Hand-over after the visit to the axle plant

The customer machines cast axle and gearbox housings in two shifts. They run their machines themselves and pay for every repair and stoppage. They want a floor-mounted six-axis industrial robot arm to load the machine tools that stand all round it.

- Payload 50 kg, with its centre up to 100 mm in front of the tool face and 100 mm off its axis. Reach 2700 mm to the wrist centre. Full load at full reach comes once a cycle; the rest of the work is closer in.
- A full turn about the base, 180° each way.
- At least 100°/s on the three main axes and 220°/s on the three wrist axes. Repeatability ±0.1 mm.
- Not over 650 kg, for their lift truck.
- The plinths have four M20 anchors on a 500 mm square. The grippers fit ISO 9409-1-100-6-M8.
- 400 V three-phase, with 5.5 kW set aside for each arm. The control cabinet stands apart and is not ours to design here.
- Coolant mist and iron dust: IP54, and IP65 at the wrist.
- Two 6 bar air lines and a place for a signal socket on the arm, behind the wrist.
- Their fitters must be able to change any motor without parting the arm's joints. The arm must know its position after a long shutdown, and routine upkeep must not lose it.

We expect to sell 300 a year, in the middle of the market: price counts, but so do the repair bills.

Our shop turns, mills work up to about a metre long, grinds, hobs gears, cuts and bends sheet, welds, moulds plastics and rubber, and prints. Foundries, forges, heat treaters and the usual drive suppliers are within reach.

The designer's answer:

**What the load asks of the shoulder**

The worst case is the arm stretched out level. The load's centre is then 1151 + 1335 + 167 + 100 = 2753 mm from the shoulder axis, so the load alone asks 50 × 9.81 × 2.75 = 1350 N m. I estimate the lower arm at 119 kg, the elbow at 63, the forearm at 40 and the wrist at 13. With their levers they add about 2260 N m, so axis 2 must hold about 3.6 kN m. The same sum at the elbow gives about 1.3 kN m, and 1.35 with the forearm tilted so that the offset load hangs furthest out.

A spring or gas balancer could carry half of the shoulder's load. On a 200 mm lever it would need 9 kN, and it adds two bearings and a wearing part that this customer pays for. A motor of 31.8 N m through a 150:1 cycloidal reducer gives 31.8 × 150 × 0.85 = 4050 N m continuously and 2.5 times that at peak. I leave the balancer out and accept that weight alone takes about 90% of the rating at full stretch.

**One arm, carried from one side**

A fork with a second bearing would hold the lower arm from both sides, but it would put more iron at the shoulder and get in the way of the elbow. Carried on one side, the parts beyond the elbow joint weigh 166 kg with the load and hang about 180 mm beside reducer 2. That tilts its bearings with 166 × 9.81 × 0.18 = 290 N m, against 7050 N m allowed. Even with all of axis 1's peak torque of 3.8 kN m on top, one side is enough.

The axes stand 200 mm out and 570 mm up at the shoulder, then 1151 mm to the elbow, 195 mm up, and 1335 mm to the wrist.

For the wrist I could place all three motors behind the elbow and run nested shafts through the forearm. That takes long shafts and bevel gears, and a fault in one means opening all. Instead motor 5 lies in the forearm and motor 6 rides on the wrist. Motor 6 weighs 3.5 kg and costs axis 2 about 3.5 × 9.81 × 2.4 = 82 N m, 2% of its rating.

**Six drives from three motor sizes**

| Axis | Drive | Continuous / peak, N m | Top speed |
|---|---|---|---|
| 1 | 130 frame, spur pair 3:1, hollow cycloidal 34.86:1 | 1529 / 3822 | 172°/s |
| 2 | 180 frame, cycloidal 150:1 | 4050 / 10,100 | 119°/s |
| 3 | 130 frame, cycloidal 96:1 | 1404 / 3510 | 186°/s |
| 4 | 80 frame, spur pair 3:1, hollow cycloidal 35:1 | 284 / 710 | 255°/s |
| 5 | 80 frame, belt 44:34, strain wave 80:1 | 268 / 670 | 254°/s |
| 6 | 80 frame, spur pair 2:1, cycloidal 36:1 | 167 / 418 | 366°/s |

Axis 1 turns roughly 900 kg m² at full stretch. Its peak torque gives 4.2 rad/s², so it reaches top speed in 0.7 s. Axis 5 holds the load at 50 × 9.81 × 0.285 = 140 N m plus the wrist's own weight, well inside 268. Reducer 4 is larger than its torque asks, because its bearings carry the whole forearm: about 1.1 kN m with the load, against 1760.

Axes 1 and 4 are hollow so that the harness passes through their centres, where it twists instead of being dragged round outside. Reducers, motors, belt, pulleys and bearings are bought.

**Iron up to the elbow, aluminium beyond it**

Each kilogram at the wrist centre costs the shoulder 9.81 × 2.486 = 24 N m, and iron weighs about 2.6 times as much as aluminium. So the base, turret, lower arm and elbow housing are ductile iron, and the castings further out are A356, as is the small gear housing of motor 4. At 300 a year, patterns and sand cores pay for themselves. Metal dies for parts this size would not, and weldments would need many pieces and stress relief before boring. The castings carry 3 mm of stock on most machined faces and mostly 1.2° of draft where a pattern forms them.

A one-piece forearm would be about 1.2 m long, beyond our mill. I split it 548 mm in front of the elbow into a tube with 7 to 8 mm walls and a front casting, joined by a spigot, a pin and eleven M8 screws. The lower arm is about 1450 mm long and can't be split well. It must be roughed outside, on a boring mill that takes its length, and is drilled in a jig, and its two reducer seats are ground in one holding. The A356 is used as cast, so the screws that clamp it at the reducer outputs and at the forearm joint have hard washers.

A diamond pin sets each link's angle on its reducer. It is pressed into the bare link and only slides into the reducer, so no press force crosses the bearings.

**A full turn, and a hard stop that is still too weak**

A fixed stop on axis 1 would take its own width and the dog's out of the circle. The stop is therefore a lever that swings 10° either way between two pads. The turret's 26 mm dog pushes it over and halts about 1.7° past 180°. The drive's peak torque puts 3822 / 0.195 = 19.6 kN on the dog. In a full-speed crash the lever bends first, at about 36 kN, and is replaced, which is cheaper than a reducer. The dog yields at about 37 kN, so that margin is thin, and the dog must be checked after a crash too. At full stretch that crash brings ½ × 900 × 3.0² = 4050 J, so the lever would have to give 4050 J / 36 kN = 113 mm, and the dog slips past it before that. Lever, pads and dog must be reworked to catch the arm, then crash-tested; the base may grow heavier.

**Leads, air and batteries**

The leads enter at the rear of the base through a sealed wall, rise through a 72 mm bore in axis 1, and pass round axis 2 into the hollow lower arm. They leave it near the top in a corrugated conduit, loop to the elbow and run on through axis 4. Clamps, fittings or glands hold both ends of the twists in axes 1 and 4 and of the conduit's loops. The leads of motor 6 loop from a clamp on the forearm, past a guide on the wrist, to the motor's own sockets. Two air hoses end at a plate on the elbow, which also has a 28 mm socket hole.

Two lithium cells in a sealed room of the base keep the encoders' turn counts. Each is to feed through its own diode on the battery board, so that one can be changed while the other holds the count.

**Putting it together, and taking a motor off**

Pins, seals and stops are pressed into bare castings first. The turret with reducer 1 is lowered over the base's cable tube. Then come motors 1 and 2, the lower arm, the elbow built up on a bench, the forearm tube, and the front forearm with its finished wrist. The harness, grease and zero setting come last.

Every motor comes off outward with its pinion or input gear, and no link is parted. Motor 5 needs its belt cover and both pulleys off first, and the wrist is bent aside to draw out motor 6. The brake leaves with the motor, so the arm must be slung or propped beforehand. Forget that and it falls on the fitter, so axes 2 and 3 must each get a locking pin, still to be sized for the arm with a loaded gripper, and a plate beside the motor that says to set it first. The model below has neither these pins and plates, nor a reworked stop for axis 1, nor a circuit on its battery board yet, and all three hold up its release. A scale or gauge holes then restore the zero.

**Check against the note**

- Payload: met for holding, which asks motor 2 for at most 3600 / 150 = 24 of its 31.8 N m and motor 3 for 1350 / 96 = 14 of its 17.2. Slow lifting takes about 90% of axis 2's rating and 96% of axis 3's in the worst pose. That rests on estimated masses, so the parts must be weighed first. The controller must limit how long the arm works loaded at full stretch. In running it must also cap the torque peaks at about 7.5 kN m on axis 2, 2.1 on axis 3 and 0.4 on axis 4, or the bearings of reducers 1, 4 and 5 pass their 8820, 1760 and 450 N m. With the arm drawn in, axis 1's peak must be capped too, for the sake of reducer 4.
- Reach: met, 200 + 1151 + √(195² + 1335²) = 2700 mm. With 1150 mm between the lower arm's axes it would be 1 mm short.
- Full turn: met, ±180°. A hard stop that catches the arm at full speed: missed as yet.
- Speed: the gearing gives at least 119°/s on the main axes and 254°/s at the wrist. Lifting the full load at full stretch, motor 2's 5 kW sustains only about 67°/s and motor 3's 2.7 kW about 97°/s, so there the 100°/s comes only in short bursts. The one lift a cycle is such a burst: even 90° at that speed lasts 0.9 s. It asks motor 2 for 3600 / 150 / 0.85 = 28 N m, under its rated 31.8, but for 3600 × 1.75 / 0.85 = 7.4 kW, which is more than the 5.5 kW set aside.
- Repeatability: to be tested. We leave the gear flanks as hobbed. The play in axis 1's spur pair comes to 0.12 / 108 / 34.86 × 2700 = 0.09 mm at full reach when the direction reverses.
- Mass: met, 550 kg nominal against 650.
- Anchors: met, with 24 mm holes on the 500 mm square. Tool face: met, both for grippers that centre in its 63 mm recess and for those that fit over its rim. The rim is turned to the standard's 125 mm, since one of 136 mm would shut the second kind out, and axis 6's gauge hole is reamed in it.
- Supply: 400 V met; 5.5 kW missed in the 7.4 kW lift above. The motors add up to 13.4 kW, so the controller has to share out the power. For that lift the cabinet must store energy, or the customer must allow the peak, which we have still to ask.
- IP54 and IP65: not shown. Reducer 5 has no output seal in the model, and the motors' order texts name no protection class. Both must be specified, and the arm then tested.
- Air and socket: met, with two fittings for 10 bar and the 28 mm hole. The socket's own lead is left to the user.
- Motor change: met by the layout, with the arm slung or propped; the locking pins that guard the fitter are missed as yet. Position memory: missed as yet. The battery board is bare: its circuit is still to be drawn, with diodes that leave the encoders enough voltage, and then tested.
- Life in two shifts: still to be worked out from the customer's cycle, for the reducers, the belt and the moving leads.
- Price: not costed. Castings, motors and reducers must be quoted for before release.

Two weak spots remain. I estimate that the forearm tube rings at 73 Hz, which the wrist motors excite near 4400 rpm, so its walls must be thickened or those motors kept to 3850 rpm, which still gives 220°/s, and it must be measured on the first arm. And at the drive's peak torque the stop lever presses its pad with about 58 kN on 36 × 22 mm, or 73 MPa. I count the pads as spent after a hard stop.

design.py (build123d, millimetres) builds the pieces and their assembly, and ends with product, the parts list, where each made piece names the folder of its shop programs. Its other words: bodies: what moves as one, the first standing still; joins: how the copies of a body hold; joints: a tree, each at 0 in the pose drawn; couples: gears, screws, belts and cables; followers: pushed along until they touch; cables: drawn only; order: each copy with the way it comes from, and how far; show: about six seconds of the product at work; stands: false if it is held, hung or bolted down; mounted: what a wall, door or bench holds; pushed: stays until it is moved on; yearly: how many are made in a year; spec: the ratings, loads, sizes and flows of such a product; drives: what moves each axis; tools: tool points with their payload; tolerances: datums, sizes and fits that matter, by piece. Part 1 of 5:

FILE: design.py
"""Six-axis industrial robot arm, 50 kg payload, 2700 mm reach."""

import math
from functools import cache
from typing import NamedTuple

from build123d import *


# ---------------------------------------------------------------- axes and pose
SHOULDER_OUT, SHOULDER_HEIGHT = 200, 570
ARM_LENGTH, ELBOW_OFFSET, FOREARM_LENGTH, FLANGE_OUT = 1151, 195, 1335, 167
LEAN, RISE, DROOP = 26, 30, 33  # lower arm back from upright, forearm above level, wrist down from the forearm

SHOULDER = Pos(-SHOULDER_OUT, 0, SHOULDER_HEIGHT)
ARM = SHOULDER * Rot(0, LEAN, 0)
ELBOW = ARM * Pos(0, 0, ARM_LENGTH) * Rot(0, RISE - LEAN, 0)
TUBE = ELBOW * Pos(0, 0, ELBOW_OFFSET)
FOREARM = TUBE * Pos(-FOREARM_LENGTH, 0, 0)
WRIST = FOREARM * Rot(0, -DROOP, 0)

UP, DOWN, NEAR, FAR, FRONT, REAR = (0, 0, 1), (0, 0, -1), (0, -1, 0), (0, 1, 0), (-1, 0, 0), (1, 0, 0)

# ---------------------------------------------------------------- shop standards
STOCK, DRAFT = 3, 1.2  # on the machined faces of castings; degrees on the faces that a pattern forms
LEAD_IN = 0.6  # chamfer at the mouth of every seat
SLIP, JOINT_SLIP = 0.04, 0.12  # how far a pilot, and the spigot between the forearm's castings, is under its H7 seat
BEARING_GRIP, TUBE_GRIP, PIN_GRIP = 0.02, 0.09, 0.05  # interference of a bearing's inner ring (k5), of a cable tube and of a stop's pin
PITCH = {3: 0.5, 4: 0.7, 5: 0.8, 6: 1, 8: 1.25, 10: 1.5, 12: 1.75, 16: 2}
CLEARANCE = {3: 3.4, 4: 4.5, 5: 5.5, 6: 6.6, 8: 9, 10: 11, 12: 13.5, 16: 17.5}
COUNTERBORE = {4: 8, 5: 10, 6: 11, 8: 15, 10: 18, 12: 20, 16: 26}
CAP_HEAD = {3: (5.5, 2.5), 4: (7, 3), 5: (8.5, 4), 6: (10, 5), 8: (13, 6), 10: (16, 8), 12: (18, 10), 16: (24, 14)}  # ISO 4762: head, key
BUTTON_HEAD = {3: (5.7, 1.65, 2), 4: (7.6, 2.2, 2.5), 5: (9.5, 2.75, 3), 6: (10.5, 3.3, 4)}  # ISO 7380: head, height, key
WASHER = {5: (5.7, 9, 1), 6: (6.4, 12, 1.6), 8: (8.4, 16, 1.6), 10: (10.5, 20, 2)}  # a bonded seal for M5; ISO 7089, 300 HV, for the others
TOOTHED_WASHER = (6.4, 11, 0.7)  # DIN 6798 A, M6
GAUGE_PIN, GAUGE_DEPTH = 5, 5  # reamed holes, one in each link, that lie in one plane at an axis's zero
DRILL_POINT = 140
PLUG, PLUG_PITCH, PLUG_LENGTH = 10, 1, 8  # M10x1 grease plug; the air fittings have the same thread
PLUG_COLLAR, PLUG_SINK, PLUG_SEAT = 14, 4, 15  # its collar is sunk flush, and tightens and seals on the seat of an ISO 9974-1 port
SQUEEZE = 0.2  # of an O-ring's cord


def ring(circle, count, start=0.5):
    """Points evenly round a bolt circle; start is in pitches."""
    return tuple(polar(circle / 2, 360 * (k + start) / count) for k in range(count))


def polar(radius, degrees):
    return radius * math.cos(math.radians(degrees)), radius * math.sin(math.radians(degrees))


def corners(width, height):
    return tuple((sx * width / 2, sy * height / 2) for sx in (-1, 1) for sy in (-1, 1))


def facing(way, x=0, y=0, z=0, across=None):
    """A plane through a point, whose normal points out of the metal."""
    return Plane((x, y, z), x_dir=across or (UP if way in (FRONT, REAR) else REAR), z_dir=way)


def flipped(plane, offset=0):
    return Plane(plane.origin + plane.z_dir * offset, x_dir=plane.x_dir, z_dir=-plane.z_dir)


class Screws(NamedTuple):
    size: int
    length: int
    spots: tuple
    grip: float  # from the seat of the head or washer to the face that is tapped
    washers: bool = False

    @property
    def head(self):
        return self.grip + (WASHER[self.size][2] if self.washers else 0)


class Motor(NamedTuple):
    frame: int
    flange: int
    length: int
    cap: int
    cap_length: int
    pilot: float
    circle: int
    screw: int
    shaft: int
    shaft_length: int
    key: tuple  # DIN 6885: width, height, depth in the shaft
    end_thread: int
    rotor: tuple  # diameter, length
    torque: float
    grams: int


class Reducer(NamedTuple):
    """Along z from the case's seat toward the output."""
    pilot: int
    pilot_length: int
    flange: int
    flange_length: int
    body: int
    body_length: int
    bore: int
    output: int
    output_at: int
    hollow: int
    case_screws: Screws
    output_screws: Screws
    dowel: tuple  # diameter, length, radius
    ratio: float
    rated: int  # N m at the output
    tilt: int  # N m that its main bearings bear in running; twice that in an emergency stop
    grams: int


class Gear(NamedTuple):
    module: float
    teeth: int
    face: int
    hub: int  # diameter; a ring gear's bore
    tip: int = 0  # from the shaft's end to the gear's outer face
    grip: int = 0  # length of the bore
    screw: int = 0  # length of the end screw


# ---------------------------------------------------------------- drives
# Motor flanges and shafts are those of their frame sizes. The reducers are bought, and sized and rated by their class, from no one catalogue
MOTOR_180 = Motor(180, 22, 276, 92, 40, 114.3, 200, 12, 35, 48, (10, 8, 5), 10, (108, 125), 31.8, 27000)
MOTOR_130 = Motor(130, 13, 220, 84, 33, 110, 145, 8, 24, 50, (8, 7, 4), 8, (78, 105), 17.2, 13000)
MOTOR_80 = Motor(80, 10, 150, 62, 18, 70, 90, 6, 19, 35, (6, 6, 3.5), 6, (44, 62), 3.18, 3500)
MOTOR_PILOT_LENGTH, MOTOR_CORD = 6, 2
MOTOR_SCREW_LENGTH = {MOTOR_180: 45, MOTOR_130: 30, MOTOR_80: 20}
MOTOR_NOTCH = 0.23  # of the frame: the relief at each corner, over the flange screw

REDUCER_1 = Reducer(300, 10, 360, 96, 360, 96, 280, 260, 106, 88, Screws(12, 100, ring(332, 16), 82), Screws(16, 50, ring(210, 12), 26), (12, 24, 105),
                    34.86, 1960, 8820, 52000)
REDUCER_2 = Reducer(280, 22, 356, 55, 288, 73, 260, 244, 80, 0, Screws(12, 60, ring(326, 24), 42), Screws(16, 45, ring(200, 18), 21), (12, 24, 70),
                    150, 4400, 7050, 48000)
REDUCER_3 = Reducer(178, 14, 220, 24, 180, 60, 164, 152, 68, 0, Screws(10, 40, ring(200, 16), 24), Screws(12, 40, ring(116, 12), 21),
                    (10, 20, 38), 96, 1450, 2940, 16500)
REDUCER_4 = Reducer(170, 12, 226, 16, 176, 53, 158, 146, 61, 50, Screws(8, 20, ring(202, 12), 7), Screws(10, 35, ring(116, 8), 15, True), (8, 16, 58),
                    35, 490, 1760, 14500)
REDUCER_5 = Reducer(124, 20, 156, 12, 124, 28, 112, 92, 32, 0, Screws(6, 16, ring(141, 12), 5.5), Screws(8, 25, ring(76, 12, -4)[:9], 13, True),
                    (6, 12, -38), 80, 268, 450, 3800)  # the pin takes the side of the circle toward the tool flange, which has no screws
REDUCER_6 = Reducer(108, 10, 142, 14, 116, 42, 100, 92, 48, 0, Screws(5, 20, ring(129, 16), 8.5), Screws(6, 16, ring(76, 12), 8), (6, 10, 38),
                    36, 167, 780, 3400)
SPIGOT = 4  # how deep an output sits in its link
DOWEL_SINK = 1  # a dowel sits this much over half its length in the link, which keeps its head off the floor of the output's hole
FACE_RINGS = {REDUCER_1: 170, REDUCER_2: 70, REDUCER_3: 42, REDUCER_4: 64}  # bore of the O-ring round an open output

PINION_1 = Gear(2, 36, 26, 44, 33, 42, 40)
WHEEL_1 = Gear(2, 108, 22, 108)
PINION_4 = Gear(1.5, 24, 18, 31, 45, 27, 50)
WHEEL_4 = Gear(1.5, 72, 14, 66)
PINION_6 = Gear(1.5, 24, 16, 31, 18, 27, 25)
WHEEL_6 = Gear(1.5, 48, 12, 34, 6, 15, 16)
BACKLASH, PRESSURE_ANGLE, KEY_RELIEF = 0.06, 20, 3
WHEEL_SCREWS = {WHEEL_1: Screws(6, 30, ring(126, 8), WHEEL_1.face), WHEEL_4: Screws(4, 20, ring(77, 8), WHEEL_4.face)}
WHEEL_AT = {WHEEL_1: 38, WHEEL_4: 51}  # behind the reducer's seat
BEARING = {WHEEL_1: (100, 125, 13, 72), WHEEL_4: (60, 78, 10, 72)}  # 6820 and 6812: bore, outside, width, distance behind the seat
BEARING_SHOULDER, BEARING_RELIEF = {WHEEL_1: 118, WHEEL_4: 73}, 1.5  # the outer ring slides into an H7 seat, whose shoulder touches only that ring
INPUT_BEARING, INPUT_PLAY = {REDUCER_1: (95, 120, 13), REDUCER_4: (55, 72, 9)}, 0.3  # the reducer's own, at the other end of its input gear; the end play
SEAL = {WHEEL_1: (80, 100, 10, 89), WHEEL_4: (45, 62, 7, 85)}  # DIN 3760: shaft, outside, width, distance behind the seat

BELT_LENGTH, BELT_PITCH, BELT_WIDTH, BELT_BACK, BELT_LINE = 710, 5, 15, 1.7, 0.57  # HTD 5M
BELT_GROOVE, BELT_GROOVE_DEPTH, BELT_FLANK, BELT_TIP = 1.56, 2.16, 6, 0.48  # ISO 13050 H5M: root radius, depth, degrees of flare, tip radius
PULLEY_MOTOR = Gear(BELT_PITCH / math.pi, 34, 22, 38, 4.5, 33.5, 20)  # stock pulleys, bored and keyed; each is screwed against its shaft's shoulder
PULLEY_WRIST = Gear(BELT_PITCH / math.pi, 44, 22, 38, 0.5, 22, 16)
PULLEY_FLANGE, PULLEY_AT, END_WASHER = (3, 1.5), 99.5, (6.6, 28, 3)  # height and thickness of a flange; y of the inner flange
PULLEY_NOSE = (24, 1.5)  # the motor pulley's hub ends in a nose that bears on the shaft's shoulder alone, clear of the motor's face


def centres(a, b):
    return a.module * (a.teeth + b.teeth) / 2


# ---------------------------------------------------------------- base
PLATE, PLATE_CORNER, PLATE_UNDER, PLATE_TOP = 570, 30, 5, 35
CORNER_PAD, CORNER_PAD_TOP, FOOT = 104, 40, 120
ANCHOR_SQUARE, ANCHOR_HOLE, TRANSPORT_OFFSET = 500, 24, 24  # M20 anchors, and threads for the transport brackets beside them
DOME_FOOT, DOME_WAIST, DOME_TOP = (258, PLATE_TOP), (226, 104), (172, 160)
BASE_TOP, BASE_WALL, BASE_DECK_UNDER, BASE_RIB = 164, 12, 132, 12
SIDE_BOX_WIDTH, SIDE_BOX_TOP, SIDE_BOX_FACE = 250, 148, 282
REAR_BOX_WIDTH, REAR_BOX_FRONT, REAR_BOX_BACK, REAR_BOX_TOP, REAR_BOX_SLOPE = 260, 283, 378, 205, 9.5
REAR_WEB_WIDTH, REAR_WEB_RADIUS = 170, 268
# The stop of axis 1 holds 1.8 times the drive's peak torque. The lever is its weakest part: a crash bends it, and it is then replaced.
# At full speed and full stretch the dog slips past the bent lever, so lever, pads and dog are still to be reworked.
LEVER_PIVOT, LEVER_SEAT, LEVER_THICK, LEVER_REACH, LEVER_SWING = 342, 212, 25, 147, 10
LEVER_HUB, LEVER_TIP, LEVER_FLANK = 20, 7, (34, 70)  # radii; from and to where its flank lies on a pad
LEVER_PIN, LEVER_PIN_SEAT, LEVER_PIN_HEAD, LEVER_PLAY = 28, (25, 28), (34, 4), 0.5
LEVER_PAD, LEVER_PAD_BACK = (36, 22, 12), 5
LEVER_GAP = 2 * round(polar(LEVER_HUB, LEVER_SWING)[0] + polar(LEVER_FLANK[0], LEVER_SWING)[1] + LEVER_PAD[2] + 0.05, 1)
STOP_RIB_FRONT, STOP_RIB_BACK, STOP_RIB_TOP, STOP_RIB = 272, 338, 238, 15
LEVER_PAD_SCREWS = Screws(5, 16, [(-6, 0), (6, 0)], 11.5)
DOG_RADIUS, DOG_LENGTH, DOG, DOG_SHANK, DOG_TIP, DOG_SEAT = 195, 94, 26, 58, 17, 26  # its point is the zero pointer of axis 1
ZERO_BLOCK, ZERO_PLATE, ZERO_TICKS = (-196, 40), (26, 14, 1), 2  # its face and width; a scale that is set at calibration, and the step of its ticks
ZERO_SCREWS = Screws(3, 6, [(-9, -2), (9, -2)], ZERO_PLATE[2])
SUMP, SUMP_DEPTH, DRAIN_AT, DRAIN = 160, 3, 72, 9  # under reducer 1, inside its O-ring
COVER_SHEET, GASKET_SHEET, GASKET = 4, 3, 2  # the foam is squeezed by a third, down to the spacers
SPACER = {4: (4.3, 7), 5: (5.3, 8), 6: (6.4, 10)}
BATTERY_SCREWS = Screws(5, 12, [*corners(224, 112), (0, -56), (0, 56)], COVER_SHEET + GASKET)
BATTERY_WINDOW, BATTERY_COVER, BATTERY_DEPTH, BATTERY_WALL = (196, 88), (244, 132), 50, 8
# A wall with a cable entry seals the connector box; the dome and the tube of axis 1 are a duct that drains between the feet
ENTRY, ENTRY_HOLE, ENTRY_Z, ENTRY_SCREWS = (88, 16), 68, 92, Screws(5, 16, corners(70, 70), 8)
CONNECTOR_SCREWS = Screws(6, 16, [*corners(230, 156), (0, -78), (0, 78)], COVER_SHEET + GASKET)
CONNECTOR_WINDOW, CONNECTOR_COVER = (200, 128), (252, 178)
CONNECTOR_SPOTS, CONNECTOR_CUTOUT, CONNECTOR_HOLES = [(-45, 0), (45, 0)], (35, 88), corners(32, 103)  # size 16 B bulkhead housing
EARTH_SPOT, AIR_SPOTS, AIR_HOLE = (0, 45), [(0, -15), (0, -45)], 10.5
CELL_SPOTS, CELL_PEGS = [(17, 11), (17, -11)], (2.64, [(-2.75, -6), (-49.23, 6)])  # plus ends and pegs of the AA holders
BOARD, BOARD_CORNER, BOARD_THICK, BOARD_HOLES, BOARD_SOCKET, STANDOFF = (100, 64), 3, 1.6, corners(90, 54), (38, 10), (4.2, 12)
GLAND_X, BATTERY_LEAD = -85, 4
EARTH_SCREW = Screws(6, 8, [(0, 0)], TOOTHED_WASHER[2])

# ---------------------------------------------------------------- turret
TURRET_SEAT, TURRET_COLLAR, DECK_RADIUS, DECK_UNDER, DECK_TOP = 266, 190, 245, 316, 332
HUMP_FOOT, HUMP_CROWN, HUMP_TOP, TURRET_WALL = 224, 188, 368, 13
MOTOR_1_SEAT, MOTOR_1_BEARING, MOTOR_1_TURN = 385, -18, 297
RING_RADIUS, RING_SHOULDER, RING_SEAT, CUP_RADIUS, CUP_FLOOR, MOTOR_2_SEAT = 190, 97, 145, 175, 92, 66
RIM_SLOPE, SKIRT_FAR = 0.33, 120  # the cup's rim leans back by this much in y for each mm of height
ARCH_X, ARCH_WIDTH, ARCH_TOP, HARNESS_HOLE, HARNESS_HEIGHT = -10, 120, 462, 44, 425
STOP_2_ANGLES, STOP_2_RADIUS, STOP_2_Y, ARM_LUG_WIDTH = (146, -94), 226, 162, 70
STOP_2_ROOTS = (84, 66), (106, 40)  # of each lug: the y at which it grows out of the skirt, and its depth behind the buffer
ZERO_2_Y, ZERO_2_TOP = 120, 197
BUFFER, BUFFER_SCREWS = (42, 44, 20), Screws(6, 16, [(0, -11), (0, 11)], 4)  # the heads lie on its steel back, 12 under the face
HOLDER_FACE_Y, HOLDER_SEAT, HOLDER = -66, 374, (-14, 22, 44, 80)  # the bracket at the mouth of axis 1: its foot from and to, leg, width
HOLDER_SCREWS, ROW_SCREWS = Screws(6, 12, [(0, -25), (0, 25)], COVER_SHEET), Screws(5, 12, [(-32, 0), (32, 0)], COVER_SHEET)
ROW_AT, ROW_OUT = 32, 21  # the clamp on its leg

# ---------------------------------------------------------------- lower arm
ARM_HUB, ARM_HEAD, ARM_WALL, ARM_EDGES = 184, 112, 9, (10, 24)
ARM_SIDE = [(104, 200, 480), (96, 900, 1500)]  # half width, along, radius
ARM_NEAR = [(-200, 234), (80, 234), (200, 206), (1280, 122)]  # along, y
ARM_FAR = [(-200, 246), (-140, 246), (140, 362), (370, 350), (1060, 249), (1280, 180)]
ARM_SKIRT, ARM_HUB_FLOOR, ARM_BOSS, ARM_HEAD_FLOOR = 203, 248, 101, 143
OVAL, OVAL_AT = (122, 66), 627
STOP_3_ANGLE, STOP_3_RADII, STOP_3_WIDTH, STOP_3_NEAR = 25, (134, 177), 54, 107  # the width takes in the buffer
BUFFER_3, BUFFER_3_SCREWS = (40, 22, 14), Screws(6, 16, [(-10, 0), (10, 0)], 4)
STOP_3_SWING = 136  # from the middle of the range to where a flank of the elbow's lug lies flat on a buffer
ELBOW_LUG_RADIUS, ELBOW_LUG_LENGTH = 160, 34
ZERO_3_ANGLE, ARM_PARTING, ARM_RELIEF = 20, 220, 0.5
ARM_WINDOW = (190, 116)  # where the conduit leaves the beam
CLAMP_HEIGHT, CLAMP_SCREWS = 58, Screws(6, 16, [(-30, 0), (30, 0)], 8)

# ---------------------------------------------------------------- elbow
ELBOW_HUB, ELBOW_NEAR, ELBOW_FAR, MOTOR_3_SEAT, REDUCER_3_SEAT = 118, 18, 98, -15, 52
BARREL, BARREL_FRONT, BARREL_REAR, MOTOR_4_SEAT, MOTOR_4_BEARING = 118, -195, -100, -66, 17
SKIRT_TOP, SKIRT_NEAR = 60, -78
HOUSING_SCREWS, HOUSING_SPIGOT, HOUSING_NOSE, PINION_WAY = Screws(5, 30, ring(59, 4), 20.5, True), 49, 8, 42
HOUSING_CORD, HOUSING_GROOVE = 1.5, (3, 2)  # the O-ring on that spigot; its groove's place and width
FITTING_SCREWS = Screws(5, 12, [(-38, 0), (38, 0)], 6)
SADDLE_X, SADDLE_BEARING, SADDLE_SKEW = -146, 50, 42  # the conduit is clamped on the far shoulder of the barrel
USER_BRACKET, USER_SCREWS = (-16, 23, 76, 78), Screws(6, 12, [(-18, 0), (18, 0)], COVER_SHEET)  # the foot from and to, leg, width
USER_HOLE, USER_AIR = (-10, 36, 28), [(28, 22), (28, 60)]  # up, out, diameter of the spare socket hole; air fittings

# ---------------------------------------------------------------- forearm
TUBE_REAR, TUBE_FRONT, TUBE_RADII, TUBE_WALL = -214, -548, (106, 101), 7
JOINT_RADIUS, TUBE_FLANGE, FOREARM_FLANGE = 112, 32, 24
JOINT_SCREWS = Screws(8, 40, ring(206, 12, 0)[1:], 20, True)  # from the front, with the pin under the post
JOINT_SCALLOP = (50, 14, 119.5)  # the seats of their washers: the cutter's diameter and width, and the radius of its centre
JOINT_WEB, JOINT_WEB_HOLE = 13, 40  # the wall that carries the gland of the wrist's leads
JOINT_DOWEL, JOINT_SPIGOT, JOINT_BORE = (8, 16, 102), 150, 140
ACCESS, ACCESS_AT, ACCESS_FACE, ACCESS_SHEET = (192, 100), -392, -114, 2
ACCESS_SCREWS = Screws(4, 12, [(-87, 0), (87, 0), *corners(62, 82)], ACCESS_SHEET + GASKET)
NOSE, SIDE_ARM_NEAR, SIDE_ARM_FAR, BELT_FLOOR = 82, 78, 122, 100
MOTOR_5_X = round((BELT_LENGTH - BELT_PITCH * (PULLEY_MOTOR.teeth + PULLEY_WRIST.teeth) / 2) / 2 - 0.1, 1)
MOTOR_5_SEAT, MOTOR_PLATE, MOTOR_5_WALL, MOTOR_5_WINDOW, PLATE_GASKET = 82, (122, 8), 19, (85, 82), 0.5
PLATE_SCREWS = Screws(6, 20, [(52, 0), (0, 51), (-52, 0), (0, -51)], PLATE_GASKET + MOTOR_PLATE[1], True)
BELT_COVER, BELT_RIM, BELT_COVER_HEIGHT, BELT_COVER_WALL = (81, 75), 12, 15, 4  # radii at the wrist and at the motor
POCKET_AT, POCKET = 248, (168, 124)
# along from the wrist centre, half height, near side, far side, fullness of the far half
FOREARM_ROWS = [(-90, 85, 80, 175, 6), (40, 84, 80, 175, 6), (160, 83, 80, 172, 5), (280, 82, 80, 160, 3.8), (370, 81, 80, 124, 2.9), (450, 79, 79, 96, 2.3),
                (530, 79, 79, 80, 2), (600, 82, 82, 82, 2), (680, 88, 88, 88, 2), (766, 95, 95, 95, 2)]
FOREARM_ROOM = [(280, 60, 56, 70, 2), (370, 72, 71, 92, 2.4), (450, 71, 71, 84, 2.2), (530, 71, 71, 72, 2), (600, 74, 74, 74, 2), (680, 80, 80, 80, 2),
                (754, 85, 85, 85, 2)]
SCOOP = [(-120, SIDE_ARM_NEAR), (138, SIDE_ARM_NEAR, 60), (352, -84), (352, -120), (-120, -120)]
BRACKET_X, BRACKET_Y, BRACKET = 156, 44, (-14, 34, 96, 42)  # the foot from and to, leg, width
BRACKET_SCREWS = Screws(5, 12, [(0, -13), (0, 13)], COVER_SHEET)
LEAD_SCREWS, LEAD_AT, LEAD_OUT = Screws(5, 12, [(-18, 0), (18, 0)], COVER_SHEET), 62, 12  # the clamp on the bracket's leg
STOP_5_ANGLE, STOP_5_RADII, STOP_5_WIDTH, STOP_5_TOP = 24, (90, 124), 24, 66
STOP_5_SWING = 133  # where the flanks of the wrist's lug lie flat on them
STOP_5_GAP = 2.5  # between the milled end of that lug and the cast side of the forearm

# ---------------------------------------------------------------- wrist
WRIST_BARREL, WRIST_FRONT, WRIST_HUB, WRIST_HUB_NEAR, WRIST_HUB_FAR, MOTOR_6_SEAT = 70, -104, 74, 30, 63, -33
PINION_6_WAY, CASE_6_TAPPED, CASE_6_DRILLED = 54.5, 13, 14.2  # depths that leave a wall between the gear room and the screw holes of reducer 6
GUIDE_DRUM, GUIDE_LOBE, GUIDE_WALL = (54, 89, -61, 62, 40), (73, 87, -89.5, -58.5, 56), 2.5  # radii, angles and height
GUIDE_SCREWS = Screws(5, 65, [polar(80, -84), polar(80, -64)], GUIDE_LOBE[4])
FLANGE, FLANGE_THICK, FLANGE_RECESS = 125, 14, (44, 8)  # the rim, h8, is the outer centring for grippers
TOOL_CIRCLE, TOOL_THREAD, TOOL_PILOT, TOOL_PILOT_DEPTH, TOOL_PIN = 100, 8, 63, 6, 8  # ISO 9409-1-100-6-M8

# ---------------------------------------------------------------- harness
CONDUIT, CONDUIT_BORE = 34.5, 29  # corrugated, nominal width 29
LEADS = ({"power 1": 11, "power 2": 13, "power 3": 11, "power 4": 7, "power 5": 7, "power 6": 7, "air 1": 6, "air 2": 6, "earth": 4, "bond": 4,
          "battery": BATTERY_LEAD} | {f"encoder {number}": 6 for number in range(1, 7)})
ROUND_THE_CORE = ("encoder 3", "bond", "encoder 4", "power 4", "encoder 5", "power 5", "encoder 6", "power 6", "air 1", "air 2")
LANES = {"power 3": (0, 0)} | dict(zip(ROUND_THE_CORE, ring(CONDUIT_BORE - 7.4, len(ROUND_THE_CORE), 0)))  # they fill 59% of the bore
ROW = {"encoder 1": 20, "power 1": 10, "power 2": -3.5, "encoder 2": -14.5, "earth": -21}  # side by side, through axis 1 and the clamp above it
LANES |= {name: (HOLDER_FACE_Y + HOLDER[1] + ROW_OUT, -x) for name, x in ROW.items()}
ENTRY_LANES = {name: (x, y) if name in ROW else (1.25 * x + 4, 1.25 * y) for name, (x, y) in LANES.items() if name != "bond"} | {"battery": (27, 0)}
WRIST_LANES = dict(zip(("encoder 5", "encoder 6", "power 6", "power 5"), ring(16, 4)))

# ---------------------------------------------------------------- where the drives sit, each in its housing's own frame
SEAT_1 = facing(DOWN, z=TURRET_SEAT)
SEAT_2 = facing(FAR, -SHOULDER_OUT, RING_SEAT, SHOULDER_HEIGHT)
SEAT_3 = facing(FAR, y=REDUCER_3_SEAT)
SEAT_4 = facing(FRONT, BARREL_FRONT, 0, ELBOW_OFFSET)
SEAT_5 = facing(NEAR, y=SIDE_ARM_NEAR)
SEAT_6 = facing(FRONT, WRIST_FRONT)

LINK_1 = flipped(SEAT_1, REDUCER_1.output_at)
LINK_2 = flipped(facing(FAR, y=RING_SEAT), REDUCER_2.output_at)
LINK_3 = flipped(facing(FAR, 0, REDUCER_3_SEAT, ARM_LENGTH), REDUCER_3.output_at)
LINK_4 = flipped(facing(FRONT, BARREL_FRONT), REDUCER_4.output_at)
LINK_5 = flipped(SEAT_5, REDUCER_5.output_at)
LINK_6 = flipped(SEAT_6, REDUCER_6.output_at)

MOTOR_4_Y, MOTOR_4_Z = polar(centres(PINION_4, WHEEL_4), 180 - MOTOR_4_BEARING)
MOUNT_1 = facing(UP, *polar(centres(PINION_1, WHEEL_1), MOTOR_1_BEARING), MOTOR_1_SEAT, across=(*polar(1, MOTOR_1_TURN), 0))
MOUNT_2 = facing(NEAR, -SHOULDER_OUT, MOTOR_2_SEAT, SHOULDER_HEIGHT, across=DOWN)
MOUNT_3 = facing(NEAR, y=MOTOR_3_SEAT, across=FRONT)
MOUNT_4 = facing(REAR, MOTOR_4_SEAT, MOTOR_4_Y, ELBOW_OFFSET + MOTOR_4_Z, across=FAR)
MOUNT_5 = facing(NEAR, MOTOR_5_X, MOTOR_5_SEAT)
MOUNT_6 = facing(REAR, MOTOR_6_SEAT, -centres(PINION_6, WHEEL_6), across=FAR)
HOUSING_LENGTH = MOTOR_4_SEAT - BARREL_REAR

BATTERY_FACE = facing(FAR, 0, SIDE_BOX_FACE, (SIDE_BOX_TOP + PLATE_UNDER) / 2)
CONNECTOR_FACE = Plane((REAR_BOX_BACK + 100 * math.tan(math.radians(REAR_BOX_SLOPE)), 0, REAR_BOX_TOP - 100), x_dir=FAR,
                       z_dir=Vector(REAR).rotate(Axis.Y, -REAR_BOX_SLOPE))
GLAND_FACE = facing(FAR, GLAND_X, SIDE_BOX_FACE - BATTERY_DEPTH, BATTERY_FACE.origin.Z)
ENTRY_FACE = facing(REAR, REAR_BOX_FRONT + BASE_WALL, 0, ENTRY_Z, across=FAR)
ZERO_1_FACE = Plane(Pos(ZERO_BLOCK[0], 0, BASE_TOP) * Rot(0, DRAFT, 0) * facing(FRONT, z=-1 - ZERO_PLATE[1] / 2, across=NEAR).location)
LEVER_PAD_FACES = [facing((0, -side, 0), STOP_RIB_FRONT + 2 + LEVER_PAD[0] / 2, side * LEVER_GAP / 2, LEVER_SEAT + LEVER_THICK / 2) for side in (-1, 1)]
HOLDER_FACE = facing(UP, 0, HOLDER_FACE_Y, HOLDER_SEAT, across=FAR)
ROW_FACE = facing(NEAR, 0, HOLDER_FACE_Y + HOLDER[1], HOLDER_SEAT + ROW_AT)
EARTH_FACES = {
    "base": facing(UP, 364, 62, REAR_BOX_TOP - 2), "turret": facing(UP, 0, HOLDER_FACE_Y - 27, HOLDER_SEAT - 0.5),
    "lower arm": facing(FAR, 70, ARM_HUB_FLOOR - 2, 120), "elbow": facing(REAR, BARREL_REAR - 3, 10, ELBOW_OFFSET + 62),
}
LEVER_FACE = facing(UP, LEVER_PIVOT, 0, LEVER_SEAT)
DOG_FACE = facing(DOWN, -DOG_RADIUS, 0, TURRET_SEAT)
FITTING_2 = facing(FAR, ARCH_X, SKIRT_FAR, HARNESS_HEIGHT)
FITTING_4 = facing(REAR, BARREL_REAR, 0, ELBOW_OFFSET)
CLAMP_FACES = [facing(FAR, 0, ARM_HUB_FLOOR + 3, 138), facing(FAR, 0, 160, ARM_LENGTH - 110)]
STOP_2_PLANES = [Plane(SHOULDER * Rot(0, -angle, 0) * Pos(-side * (ARM_LUG_WIDTH / 2 + BUFFER[2]), STOP_2_Y, STOP_2_RADIUS) * facing((side, 0, 0)).location)
                 for angle, side in zip(STOP_2_ANGLES, (1, -1))]
BUFFER_FACES = [Plane(plane.location * Rot(side * DRAFT, 0, 0)) for plane, side in zip(STOP_2_PLANES, (1, -1))]  # they lean with the draft of both lugs
STOP_3_FRAMES = [Pos(0, 0, ARM_LENGTH) * Rot(0, side * STOP_3_ANGLE, 0) * Pos(0, 0, -sum(STOP_3_RADII) / 2) for side in (-1, 1)]
BUFFER_3_FACES = [Plane(frame * facing((side, 0, 0), side * (STOP_3_WIDTH / 2 - BUFFER_3[2]), STOP_3_NEAR + BUFFER_3[1] / 2).location)
                  for frame, side in zip(STOP_3_FRAMES, (1, -1))]
ZERO_3_FACE = Plane(Pos(0, 0, ARM_LENGTH) * Rot(0, -ZERO_3_ANGLE, 0) * facing(NEAR, 0, STOP_3_NEAR, -STOP_3_RADII[0] - 12).location)
SADDLE_FACE = Plane(Pos(SADDLE_X, 0, ELBOW_OFFSET) * Rot(SADDLE_BEARING - 90, 0, 0) * Pos(0, 0, BARREL + 3) * Rot(0, 0, 90 - SADDLE_SKEW))
USER_FACE = facing(NEAR, -140, -BARREL - 3, ELBOW_OFFSET + 17, across=UP)
JOINT_FACE = facing(FRONT, TUBE_FRONT)
FOREARM_END = facing(REAR, FOREARM_LENGTH + TUBE_FRONT)
WEB_FACE = FOREARM_END.offset(-6)
ACCESS_PLANE = facing(NEAR, ACCESS_AT, ACCESS_FACE)
BELT_FACE = facing(FAR, y=SIDE_ARM_FAR)
PLATE_FACE = facing(FAR, MOTOR_5_X, MOTOR_5_SEAT)
BRACKET_FACE = facing(NEAR, BRACKET_X, BRACKET_Y)
LEAD_FACE = facing(FRONT, BRACKET_X + BRACKET[1], BRACKET_Y - LEAD_AT, across=FAR)
GUIDE_FACE = facing(NEAR, y=WRIST_HUB_NEAR)
BELT_RIM_RADII = [r - BELT_RIM / 2 for r in BELT_COVER]
BELT_SCREWS = Screws(4, 20, [polar(BELT_RIM_RADII[0], a) for a in (90, 150, 210, 270)] + [(MOTOR_5_X / 2, s * sum(BELT_RIM_RADII) / 2) for s in (-1, 1)]
                     + [(MOTOR_5_X + x, y) for x, y in (polar(BELT_RIM_RADII[1], a) for a in (90, 30, -30, -90))], 9 + GASKET)

YELLOW, MOTOR_GREY, BLACK = "#f6b81e paint", "#3a3a3c paint", "#262628 paint"


# ================================================================ sketches and features that many pieces share
def outline(points, plane=Plane.XY):
    """A closed polygon; a third number rounds that corner."""
    with BuildSketch() as sketch:
        with BuildLine():
            Polyline([p[:2] for p in points], close=True)
        make_face()
        for x, y, radius in (p for p in points if len(p) > 2):
            fillet(sketch.vertices().sort_by_distance((x, y, 0))[0], radius)
    return plane * sketch.sketch


def discs(diameter, plane=Plane.XY, spots=((0, 0),)):
    with BuildSketch() as sketch:
        with Locations(*spots):
            Circle(diameter / 2)
    return plane * sketch.sketch


def panel(width, height, radius, plane=Plane.XY, at=(0, 0)):
    """A rectangle with round corners; an oval where the radius is half the height."""
    with BuildSketch() as sketch:
        with Locations(at):
            if radius == height / 2:
                SlotOverall(width, height)
            elif radius:
                RectangleRounded(width, height, radius)
            else:
                Rectangle(width, height)
    return plane * sketch.sketch


def pear(first, second, distance, plane=Plane.XY):
    """Two circles on the x axis and their common tangents."""
    angle = math.degrees(math.acos((first - second) / distance))
    (ax, ay), (bx, by) = polar(first, angle), polar(second, angle)
    with BuildSketch() as sketch:
        with BuildLine():
            ThreePointArc((ax, ay), (-first, 0), (ax, -ay))
            Line((ax, -ay), (distance + bx, -by))
            ThreePointArc((distance + bx, -by), (distance + second, 0), (distance + bx, by))
            Line((distance + bx, by), (ax, ay))
        make_face()
    return plane * sketch.sketch


def sector(inner, outer, start, end, corner):
    """A piece of a ring between two angles, with round corners."""
    with BuildSketch() as sketch:
        with BuildLine():
            for radius in (inner, outer):
                ThreePointArc(*[polar(radius, angle) for angle in (start, (start + end) / 2, end)])
            for angle in (start, end):
                Line(polar(inner, angle), polar(outer, angle))
        make_face()
        fillet(sketch.vertices(), corner)
    return sketch.sketch


def hexagon(across_flats, plane):
    with BuildSketch() as sketch:
        RegularPolygon(across_flats / 2, 6, major_radius=False)
    return plane * sketch.sketch


def turn(points, plane=Plane.XY, mode=Mode.ADD, angle=360):
    """Revolves a profile of (radius, height) about the plane's normal."""
    revolve(outline(points, Plane(plane.origin, x_dir=plane.x_dir, z_dir=-plane.y_dir)), Axis(plane.origin, plane.z_dir), angle, mode=mode)


def sleeve(inside, outside, start, end):
    return [(inside / 2, start), (outside / 2, start), (outside / 2, end), (inside / 2, end)]


def raise_from(sketch, plane, start, end, mode=Mode.ADD, draft=0):
    """Extrudes a flat sketch from one height over a plane to another."""
    way = plane.z_dir if end > start else -plane.z_dir
    for face in (plane.offset(start) * sketch).faces():
        extrude(face if face.normal_at().dot(way) > 0 else -face, abs(end - start), dir=way, taper=draft, mode=mode)


def between(points, low, high, mode=Mode.ADD):
    """Extrudes a side view, in x and z, from one y to another."""
    raise_from(outline(points), Plane.XZ, -low, -high, mode)


class Seat(NamedTuple):
    """A round cut whose floor lies in a plane.

    kind: face (open), bore (cored), pocket (from solid), spigot (round a boss), rim (beside a cored hole), groove (round a spigot),
    scallop (behind a flange, from outside).
    """
    plane: Plane
    diameter: float
    height: float
    inside: float = 0
    kind: str = "face"
    fit: bool = False


class Flat(NamedTuple):
    """An oblong face, milled down to a plane."""
    plane: Plane
    width: float
    length: float
    height: float = STOCK + 1
    cutter: int = 20


class Holes(NamedTuple):
    """kind: drill, tap, ream, or spot (a flat-bottomed cut down to the plane)."""
    plane: Plane
    spots: list
    diameter: float
    depth: float
    kind: str = "drill"
    above: float = 0
    through: float = 0  # how far the drill runs, where that is set
    pitch: float = 0

    @property
    def lead(self):
        return self.pitch or PITCH[self.diameter]

    @property
    def drill(self):
        return {"tap": lambda: round(self.diameter - self.lead + 0.01, 1),
                "ream": lambda: self.diameter - (0.2 if self.diameter <= 13 else 0.25)}.get(self.kind, lambda: self.diameter)()

    @property
    def drilled(self):
        return self.through or self.depth + {"tap": lambda: 2 * self.lead, "ream": lambda: 1}.get(self.kind, lambda: 0)()

    def profile(self):
        r, core, top = self.diameter / 2, self.drill / 2, self.above + 0.01
        if self.kind == "spot":
            return [(0, 0), (r, 0), (r, top), (0, top)]
        step = [(core, -self.depth), (r, -self.depth)] if core < r else []
        return list(dict.fromkeys([(0, -self.drilled - core / math.tan(math.radians(DRILL_POINT / 2))), (core, -self.drilled), *step, (r, top), (0, top)]))


def tapped(plane, screws, **more):
    return Holes(plane, screws.spots, screws.size, math.ceil(screws.length - screws.head + 2 * PITCH[screws.size]), "tap", **more)


def bolted(plane, screws, above):
    """Clearance holes from a mating face, and the seats of the heads on the other side."""
    seat = WASHER[screws.size][1] + 1 if screws.washers else COUNTERBORE[screws.size]
    return [Holes(plane, screws.spots, CLEARANCE[screws.size], screws.grip + 3),
            Holes(flipped(plane, -screws.grip), [(x, -y) for x, y in screws.spots], seat, 0, "spot", above)]


def gauge_hole(plane):
    return Holes(plane, [(0, 0)], GAUGE_PIN, GAUGE_DEPTH, "ream", 1, GAUGE_DEPTH)


def lean(height):
    """How far a drafted wall moves over a height."""
    return height * math.tan(math.radians(DRAFT))


def plug_hole(plane, through, depth=PLUG_LENGTH + 2):
    """The port of a grease plug whose top lies in the plane."""
    seat = plane.offset(-PLUG_SINK)
    return [Holes(seat, [(0, 0)], PLUG_SEAT, 0, "spot", PLUG_SINK + 2),
            Holes(seat, [(0, 0)], PLUG, depth, "tap", through=through - PLUG_SINK, pitch=PLUG_PITCH)]


def earth_hole(plane):
    return [Holes(plane, [(0, 0)], PLUG + 6, 0, "spot", STOCK), tapped(plane, EARTH_SCREW)]


def motor_screws(motor):
    return Screws(motor.screw, MOTOR_SCREW_LENGTH[motor], ring(motor.circle, 4), motor.flange)


def motor_seat(plane, motor, inside):
    depth = MOTOR_PILOT_LENGTH + 1
    return [Flat(plane, motor.frame + 10, motor.frame + 10), Seat(plane.offset(-depth), motor.pilot, depth, inside, "rim", True),
            tapped(plane, motor_screws(motor))]


def case_seat(plane, reducer, outside, inside):
    depth = reducer.pilot_length + 1
    return [Seat(plane, outside, STOCK + 1, reducer.pilot - 12), Seat(plane.offset(-depth), reducer.pilot, depth, inside, "bore", True),
            tapped(plane, reducer.case_screws)]


def link_seat(plane, reducer, outside, inside, above, in_jig=False):
    """The recess, screw holes and dowel hole by which a link sits on a reducer's output."""
    pin, length, radius = reducer.dowel
    return [Seat(plane.offset(SPIGOT), outside, STOCK + 1, reducer.output - 12), Seat(plane, reducer.output, SPIGOT, inside, "bore", True),
            Holes(plane, [(radius, 0)], pin, length / 2 + DOWEL_SINK, "ream", through=in_jig * (length / 2 + DOWEL_SINK)),
            *bolted(plane, reducer.output_screws, above)]


def machine(cuts):
    """Takes the machined features off the piece that is being built."""
    for cut in cuts:
        if isinstance(cut, Flat):
            raise_from(panel(cut.width, cut.length, cut.cutter / 2 if cut.cutter < min(cut.width, cut.length) else cut.length / 2), cut.plane, 0,
                       cut.height, Mode.SUBTRACT)
        elif isinstance(cut, Seat):
            r, ri, h = cut.diameter / 2, cut.inside / 2, cut.height
            wall = [(r, h - LEAD_IN), (r + LEAD_IN, h)] if cut.fit and cut.kind != "spigot" else [(r, h)]
            boss = [(ri - LEAD_IN, h), (ri, h - LEAD_IN)] if cut.kind == "spigot" else [(ri, h)]
            turn([(ri, 0), (r, 0), *wall, *boss], cut.plane, Mode.SUBTRACT)
        else:
            hole = Solid.revolve(outline(cut.profile(), Plane.XZ).face(), 360, Axis.Z)
            add([cut.plane.location * Pos(*spot) * hole for spot in cut.spots], mode=Mode.SUBTRACT)


def machined(casting, cuts):
    with BuildPart() as piece:
        add(casting)
        machine(cuts)
    return piece.part


def cored(body, *rooms):
    with BuildPart() as casting:
        add(body)
        for room in rooms:
            add(room, mode=Mode.SUBTRACT)
    return casting.part


def tangent(point, radius, side, centre=(0, 0)):
    """Where a line from a point touches a circle."""
    dx, dy = point[0] - centre[0], point[1] - centre[1]
    x, y = polar(radius, math.degrees(math.atan2(dy, dx) + side * math.acos(radius / math.hypot(dx, dy))))
    return centre[0] + x, centre[1] + y


# ================================================================ base
BASE_PLUG, SUMP_FLOOR = facing(NEAR, 0, -172, 146), LINK_1.offset(-SUMP_DEPTH)
DRAIN_WAY = Holes(BASE_PLUG, [(0, 0)], DRAIN, -BASE_PLUG.origin.Y - DRAIN_AT + 2)  # from the plug to the sump
CONNECTOR_SEAT = Flat(CONNECTOR_FACE, REAR_BOX_WIDTH + 40, REAR_BOX_TOP + 44)
BASE_CUTS = [
    *[Flat(facing(DOWN, x, y), FOOT + 30, FOOT + 30, cutter=50) for x, y in corners(PLATE - FOOT, PLATE - FOOT)],
    *link_seat(LINK_1, REDUCER_1, 2 * DOME_TOP[0] + 6, 68, 6),
    Seat(SUMP_FLOOR, SUMP, SUMP_DEPTH, 68, "bore"), Holes(SUMP_FLOOR, [(0, -DRAIN_AT)], 8, SUMP_FLOOR.origin.Z - BASE_PLUG.origin.Z), DRAIN_WAY,
    Seat(facing(UP, z=BASE_DECK_UNDER - STOCK - 2), SEAL[WHEEL_1][0], SUMP_FLOOR.origin.Z - BASE_DECK_UNDER + STOCK + 2, 68, "bore", True),
    Holes(facing(UP, z=CORNER_PAD_TOP - 2), corners(ANCHOR_SQUARE, ANCHOR_SQUARE), 38, 0, "spot", STOCK),
    Holes(facing(DOWN), corners(ANCHOR_SQUARE, ANCHOR_SQUARE), ANCHOR_HOLE, CORNER_PAD_TOP + 2),
    Holes(facing(UP, z=CORNER_PAD_TOP), corners(ANCHOR_SQUARE + 2 * TRANSPORT_OFFSET - 6, ANCHOR_SQUARE - 2 * TRANSPORT_OFFSET), 10, 16, "tap"),
    Flat(facing(UP, STOP_RIB_FRONT + 44, 0, LEVER_SEAT), 120, LEVER_GAP, STOP_RIB_TOP - LEVER_SEAT + 1),
    Holes(LEVER_FACE, [(0, 0)], LEVER_PIN_SEAT[0], LEVER_PIN_SEAT[1] + 4, "ream"),
    *[cut for plane in LEVER_PAD_FACES for cut in (Holes(flipped(plane, -LEVER_PAD_SCREWS.grip), LEVER_PAD_SCREWS.spots, COUNTERBORE[5], 0, "spot", 5),
                                                   Holes(flipped(plane, -LEVER_PAD_SCREWS.grip), LEVER_PAD_SCREWS.spots, CLEARANCE[5], STOP_RIB))],
    tapped(ZERO_1_FACE, ZERO_SCREWS),
    Flat(BATTERY_FACE, SIDE_BOX_WIDTH + 24, SIDE_BOX_TOP + 20, 2 * STOCK + 1), tapped(BATTERY_FACE, BATTERY_SCREWS),
    CONNECTOR_SEAT, tapped(CONNECTOR_FACE, CONNECTOR_SCREWS),
    Holes(facing(NEAR, 338, -REAR_BOX_WIDTH / 2 + 2, 88), corners(76, 56), 3, 4, above=7),  # rivets of the rating plate
    Holes(BASE_PLUG, [(0, 0)], 30, 0, "spot", 40), *plug_hole(BASE_PLUG, 20), *earth_hole(EARTH_FACES["base"]),
    Holes(GLAND_FACE, [(0, 0)], 24, 0, "spot", STOCK), Holes(GLAND_FACE, [(0, 0)], 12, BATTERY_WALL + 4, "tap", through=BATTERY_WALL + 7, pitch=1.5),
    Flat(ENTRY_FACE, ENTRY[0] + 8, ENTRY[0] + 8), tapped(ENTRY_FACE, ENTRY_SCREWS),
]


def dome_profile(inset, bottom, top):
    with BuildSketch(Plane.XZ) as sketch:
        with BuildLine():
            foot, waist, crown = (DOME_FOOT[0] - inset, DOME_FOOT[1]), (DOME_WAIST[0] - inset, DOME_WAIST[1] - inset / 2), (DOME_TOP[0] - inset * 0.7,
                    DOME_TOP[1] - inset * 0.7)
            ThreePointArc(foot, waist, crown)
            Polyline(crown, (crown[0] - 2, crown[1] + 8), (0, crown[1] + 8), (0, bottom), (foot[0] - 1, bottom), (foot[0] + 1, PLATE_UNDER + 0.5), foot)
        make_face()
        with Locations((0, top + 50)):
            Rectangle(PLATE, 100, mode=Mode.SUBTRACT)
    return sketch.sketch


def frustum(low, high):
    """A block between two level rectangles: x from, x to, y from, y to, z."""
    loft([panel(x1 - x0, y1 - y0, 0, Plane.XY.offset(z), ((x0 + x1) / 2, (y0 + y1) / 2)) for x0, x1, y0, y1, z in (low, high)], ruled=True)

@cache
def base_body():
    pilot = REDUCER_1.output / 2 - STOCK
    with BuildPart() as web:
        raise_from(panel(140, REAR_WEB_WIDTH + 6, 0, at=(230, 0)), Plane.XY, PLATE_TOP - 1, REAR_BOX_TOP, draft=DRAFT)
        with BuildPart(mode=Mode.SUBTRACT):
            raise_from(discs(2 * REAR_WEB_RADIUS + 2), Plane.XY, REAR_BOX_TOP + 1, 140, draft=DRAFT)
            between([(100, 100), (300, 100), (300, 190), (100, 136)], -100, 100, Mode.SUBTRACT)
    with BuildPart() as base:
        raise_from(panel(PLATE, PLATE, PLATE_CORNER), Plane.XY, PLATE_UNDER, PLATE_TOP, draft=DRAFT)
        with BuildSketch() as pads:
            for angle in (45, 135):
                Rectangle(2 * PLATE, CORNER_PAD, rotation=angle)
            RectangleRounded(PLATE - 2, PLATE - 2, PLATE_CORNER - 1, mode=Mode.INTERSECT)
        raise_from(pads.sketch, Plane.XY, PLATE_TOP, CORNER_PAD_TOP, draft=20)
        for spot in corners(PLATE - FOOT, PLATE - FOOT):
            raise_from(panel(FOOT - 1, FOOT - 1, PLATE_CORNER, at=spot), Plane.XY, PLATE_UNDER, -STOCK, draft=DRAFT)
        revolve(dome_profile(0, PLATE_UNDER, BASE_TOP + STOCK), Axis.Z)
        turn([(0, LINK_1.origin.Z + STOCK), (pilot - 1, LINK_1.origin.Z + STOCK), (pilot, BASE_TOP + STOCK), (0, BASE_TOP + STOCK)], mode=Mode.SUBTRACT)
        # battery box on the far side
        raise_from(panel(SIDE_BOX_WIDTH + 6, 160, 4, at=(0, SIDE_BOX_FACE + STOCK - 77)), Plane.XY, PLATE_UNDER, SIDE_BOX_TOP, draft=DRAFT)
        # connector box, and the web that joins it to the dome
        back, half = REAR_BOX_BACK + STOCK, REAR_BOX_WIDTH / 2
        frustum((REAR_BOX_FRONT - 3, back + (REAR_BOX_TOP - PLATE_UNDER) * math.tan(math.radians(REAR_BOX_SLOPE)), -half - 3, half + 3, PLATE_UNDER),
                (REAR_BOX_FRONT + 1, back, 1 - half, half - 1, REAR_BOX_TOP))
        add(web.part)
        # cheeks between which the stop lever swings
        front, top = STOP_RIB_FRONT, STOP_RIB_TOP
        for side in (-1, 1):
            inner, outer = side * (LEVER_GAP / 2 - STOCK), side * (LEVER_GAP / 2 + STOP_RIB)
            frustum((front, STOP_RIB_BACK, *sorted((inner, outer)), REAR_BOX_TOP - 1),
                    (front + 0.7, STOP_RIB_BACK - 0.7, *sorted((inner + side * 0.7, outer - side * 0.7)), top))
            for x, width, reach in ((front - 2, 10, 64), (STOP_RIB_BACK - STOP_RIB, STOP_RIB + 1, 60)):
                frustum((x, x + width, *sorted((inner + side * 6, side * (reach + 19))), REAR_BOX_TOP - 1),
                        (x + 0.7, x + width - 0.7, *sorted((inner + side * 6, side * reach)), top - 1))
        raise_from(discs(2 * LEVER_HUB + 2), LEVER_FACE, -10, STOCK, draft=DRAFT)
        # the block at the front that carries the zero scale
        face, half, foot = ZERO_BLOCK[0], ZERO_BLOCK[1] / 2, 120
        frustum((face - lean(BASE_TOP - foot), -156, -half - 1, half + 1, foot), (face, -156, -half, half, BASE_TOP))
    return base.part


@cache
def base_room():
    """The cores: the inside of the dome with the connector box, and the sealed battery room"""
    with BuildPart() as room:
        revolve(dome_profile(BASE_WALL, -30, BASE_DECK_UNDER - STOCK), Axis.Z)
        for angle in range(45, 360, 90):
            raise_from(outline([(128, 140), (128, 110), (215, 60), (240, 12), (270, 12), (270, 140)]), Plane.XZ.rotated((0, 0, angle)), -BASE_RIB / 2,
                       BASE_RIB / 2, Mode.SUBTRACT)
        raise_from(discs(SEAL[WHEEL_1][0] - 2 * STOCK + 1), Plane.XY, 120, BASE_TOP + 30, draft=DRAFT)
        box, floor = (SIDE_BOX_WIDTH - 2 * BASE_WALL, SIDE_BOX_TOP - PLATE_UNDER - 2 * BASE_WALL), 2 - BATTERY_DEPTH
        raise_from(panel(*box, 10), BATTERY_FACE, -120, -BATTERY_DEPTH)
        raise_from(panel(SIDE_BOX_WIDTH, SIDE_BOX_TOP - PLATE_UNDER, 0), BATTERY_FACE, -BATTERY_DEPTH - BATTERY_WALL, 0, Mode.SUBTRACT)
        raise_from(panel(*box, 10), BATTERY_FACE, floor, -20)
        raise_from(panel(*BATTERY_WINDOW, 12), BATTERY_FACE, -21, 30)
        raise_from(panel(*CONNECTOR_WINDOW, 12), CONNECTOR_FACE, -40, 30)
        raise_from(outline([(REAR_BOX_FRONT + BASE_WALL, 17, 8), (390, 17, 8), (361, 182, 8), (REAR_BOX_FRONT + BASE_WALL, 182, 8)]), Plane.XZ,
                   BASE_WALL - REAR_BOX_WIDTH / 2, REAR_BOX_WIDTH / 2 - BASE_WALL)
        wall = ENTRY_FACE.origin.X
        between([(150, 17), (wall - 16, 17), (wall - 16, 168), (185, 128), (150, 120)], BASE_WALL - REAR_WEB_WIDTH / 2, REAR_WEB_WIDTH / 2 - BASE_WALL)
        raise_from(panel(ENTRY[0] + 4, ENTRY[0] + 4, 10), ENTRY_FACE, -1, STOCK, Mode.SUBTRACT)
        raise_from(discs(ENTRY_HOLE), ENTRY_FACE, -20, STOCK + 2)
    return room.part


@cache
def make_base():
    return machined(cored(base_body(), base_room()), BASE_CUTS)


# ================================================================ turret
def gear_seats(seat, wheel, boss, outer):
    """The seats of a centre gear's bearing and of the cable tube's seal, bored in line with the reducer's pilot."""
    _, outside, width, at = BEARING[wheel]
    shaft, seal, seal_width, seal_at = SEAL[wheel]
    return [Seat(seat.offset(-boss), outside + 32, STOCK + 1, seal - 8),
            Seat(seat.offset(-at - width), outside, at + width - boss, seal - 8, "bore", True),
            Seat(seat.offset(-at - width - BEARING_RELIEF), BEARING_SHOULDER[wheel], BEARING_RELIEF, seal - 8, "bore"),
            Seat(seat.offset(-seal_at - seal_width), seal, seal_at + seal_width - at - width - BEARING_RELIEF, shaft, "bore", True),
            Seat(seat.offset(-outer - STOCK - 1), shaft + 6, outer + STOCK + 1 - seal_at - seal_width, shaft - 2, "bore")]


TURRET_PLUGS = [facing(UP, 60, 152, HUMP_TOP - 1), facing(NEAR, -SHOULDER_OUT + 60, CUP_FLOOR + 1, SHOULDER_HEIGHT + 110),
                facing(NEAR, -SHOULDER_OUT - 40, CUP_FLOOR + 1, SHOULDER_HEIGHT - 118)]
TURRET_CUTS = [
    *case_seat(SEAT_1, REDUCER_1, 2 * DOG_RADIUS + 52, REDUCER_1.pilot - 24), *gear_seats(SEAT_1, WHEEL_1, 70, 104),
    Seat(DOG_FACE.offset(-DOG_SEAT), DOG, DOG_SEAT, 0, "pocket", True),
    Flat(facing(UP, 0, HOLDER_FACE_Y - 9, HOLDER_SEAT), HOLDER[3] + 10, 62), tapped(HOLDER_FACE, HOLDER_SCREWS),
    gauge_hole(facing(UP, -SHOULDER_OUT, ZERO_2_Y, SHOULDER_HEIGHT + ZERO_2_TOP)),
    *motor_seat(MOUNT_1, MOTOR_130, 82),
    *case_seat(SEAT_2, REDUCER_2, REDUCER_2.flange + 10, REDUCER_2.pilot - 24), *motor_seat(MOUNT_2, MOTOR_180, 68),
    Flat(FITTING_2, 100, 60), tapped(FITTING_2, FITTING_SCREWS),
    *[cut for plane in TURRET_PLUGS for cut in plug_hole(plane, 22)],
    *[tapped(plane, BUFFER_SCREWS) for plane in BUFFER_FACES], *earth_hole(EARTH_FACES["turret"]),
]


def rim_y(z):
    return RIM_SLOPE * (z - SHOULDER_HEIGHT)
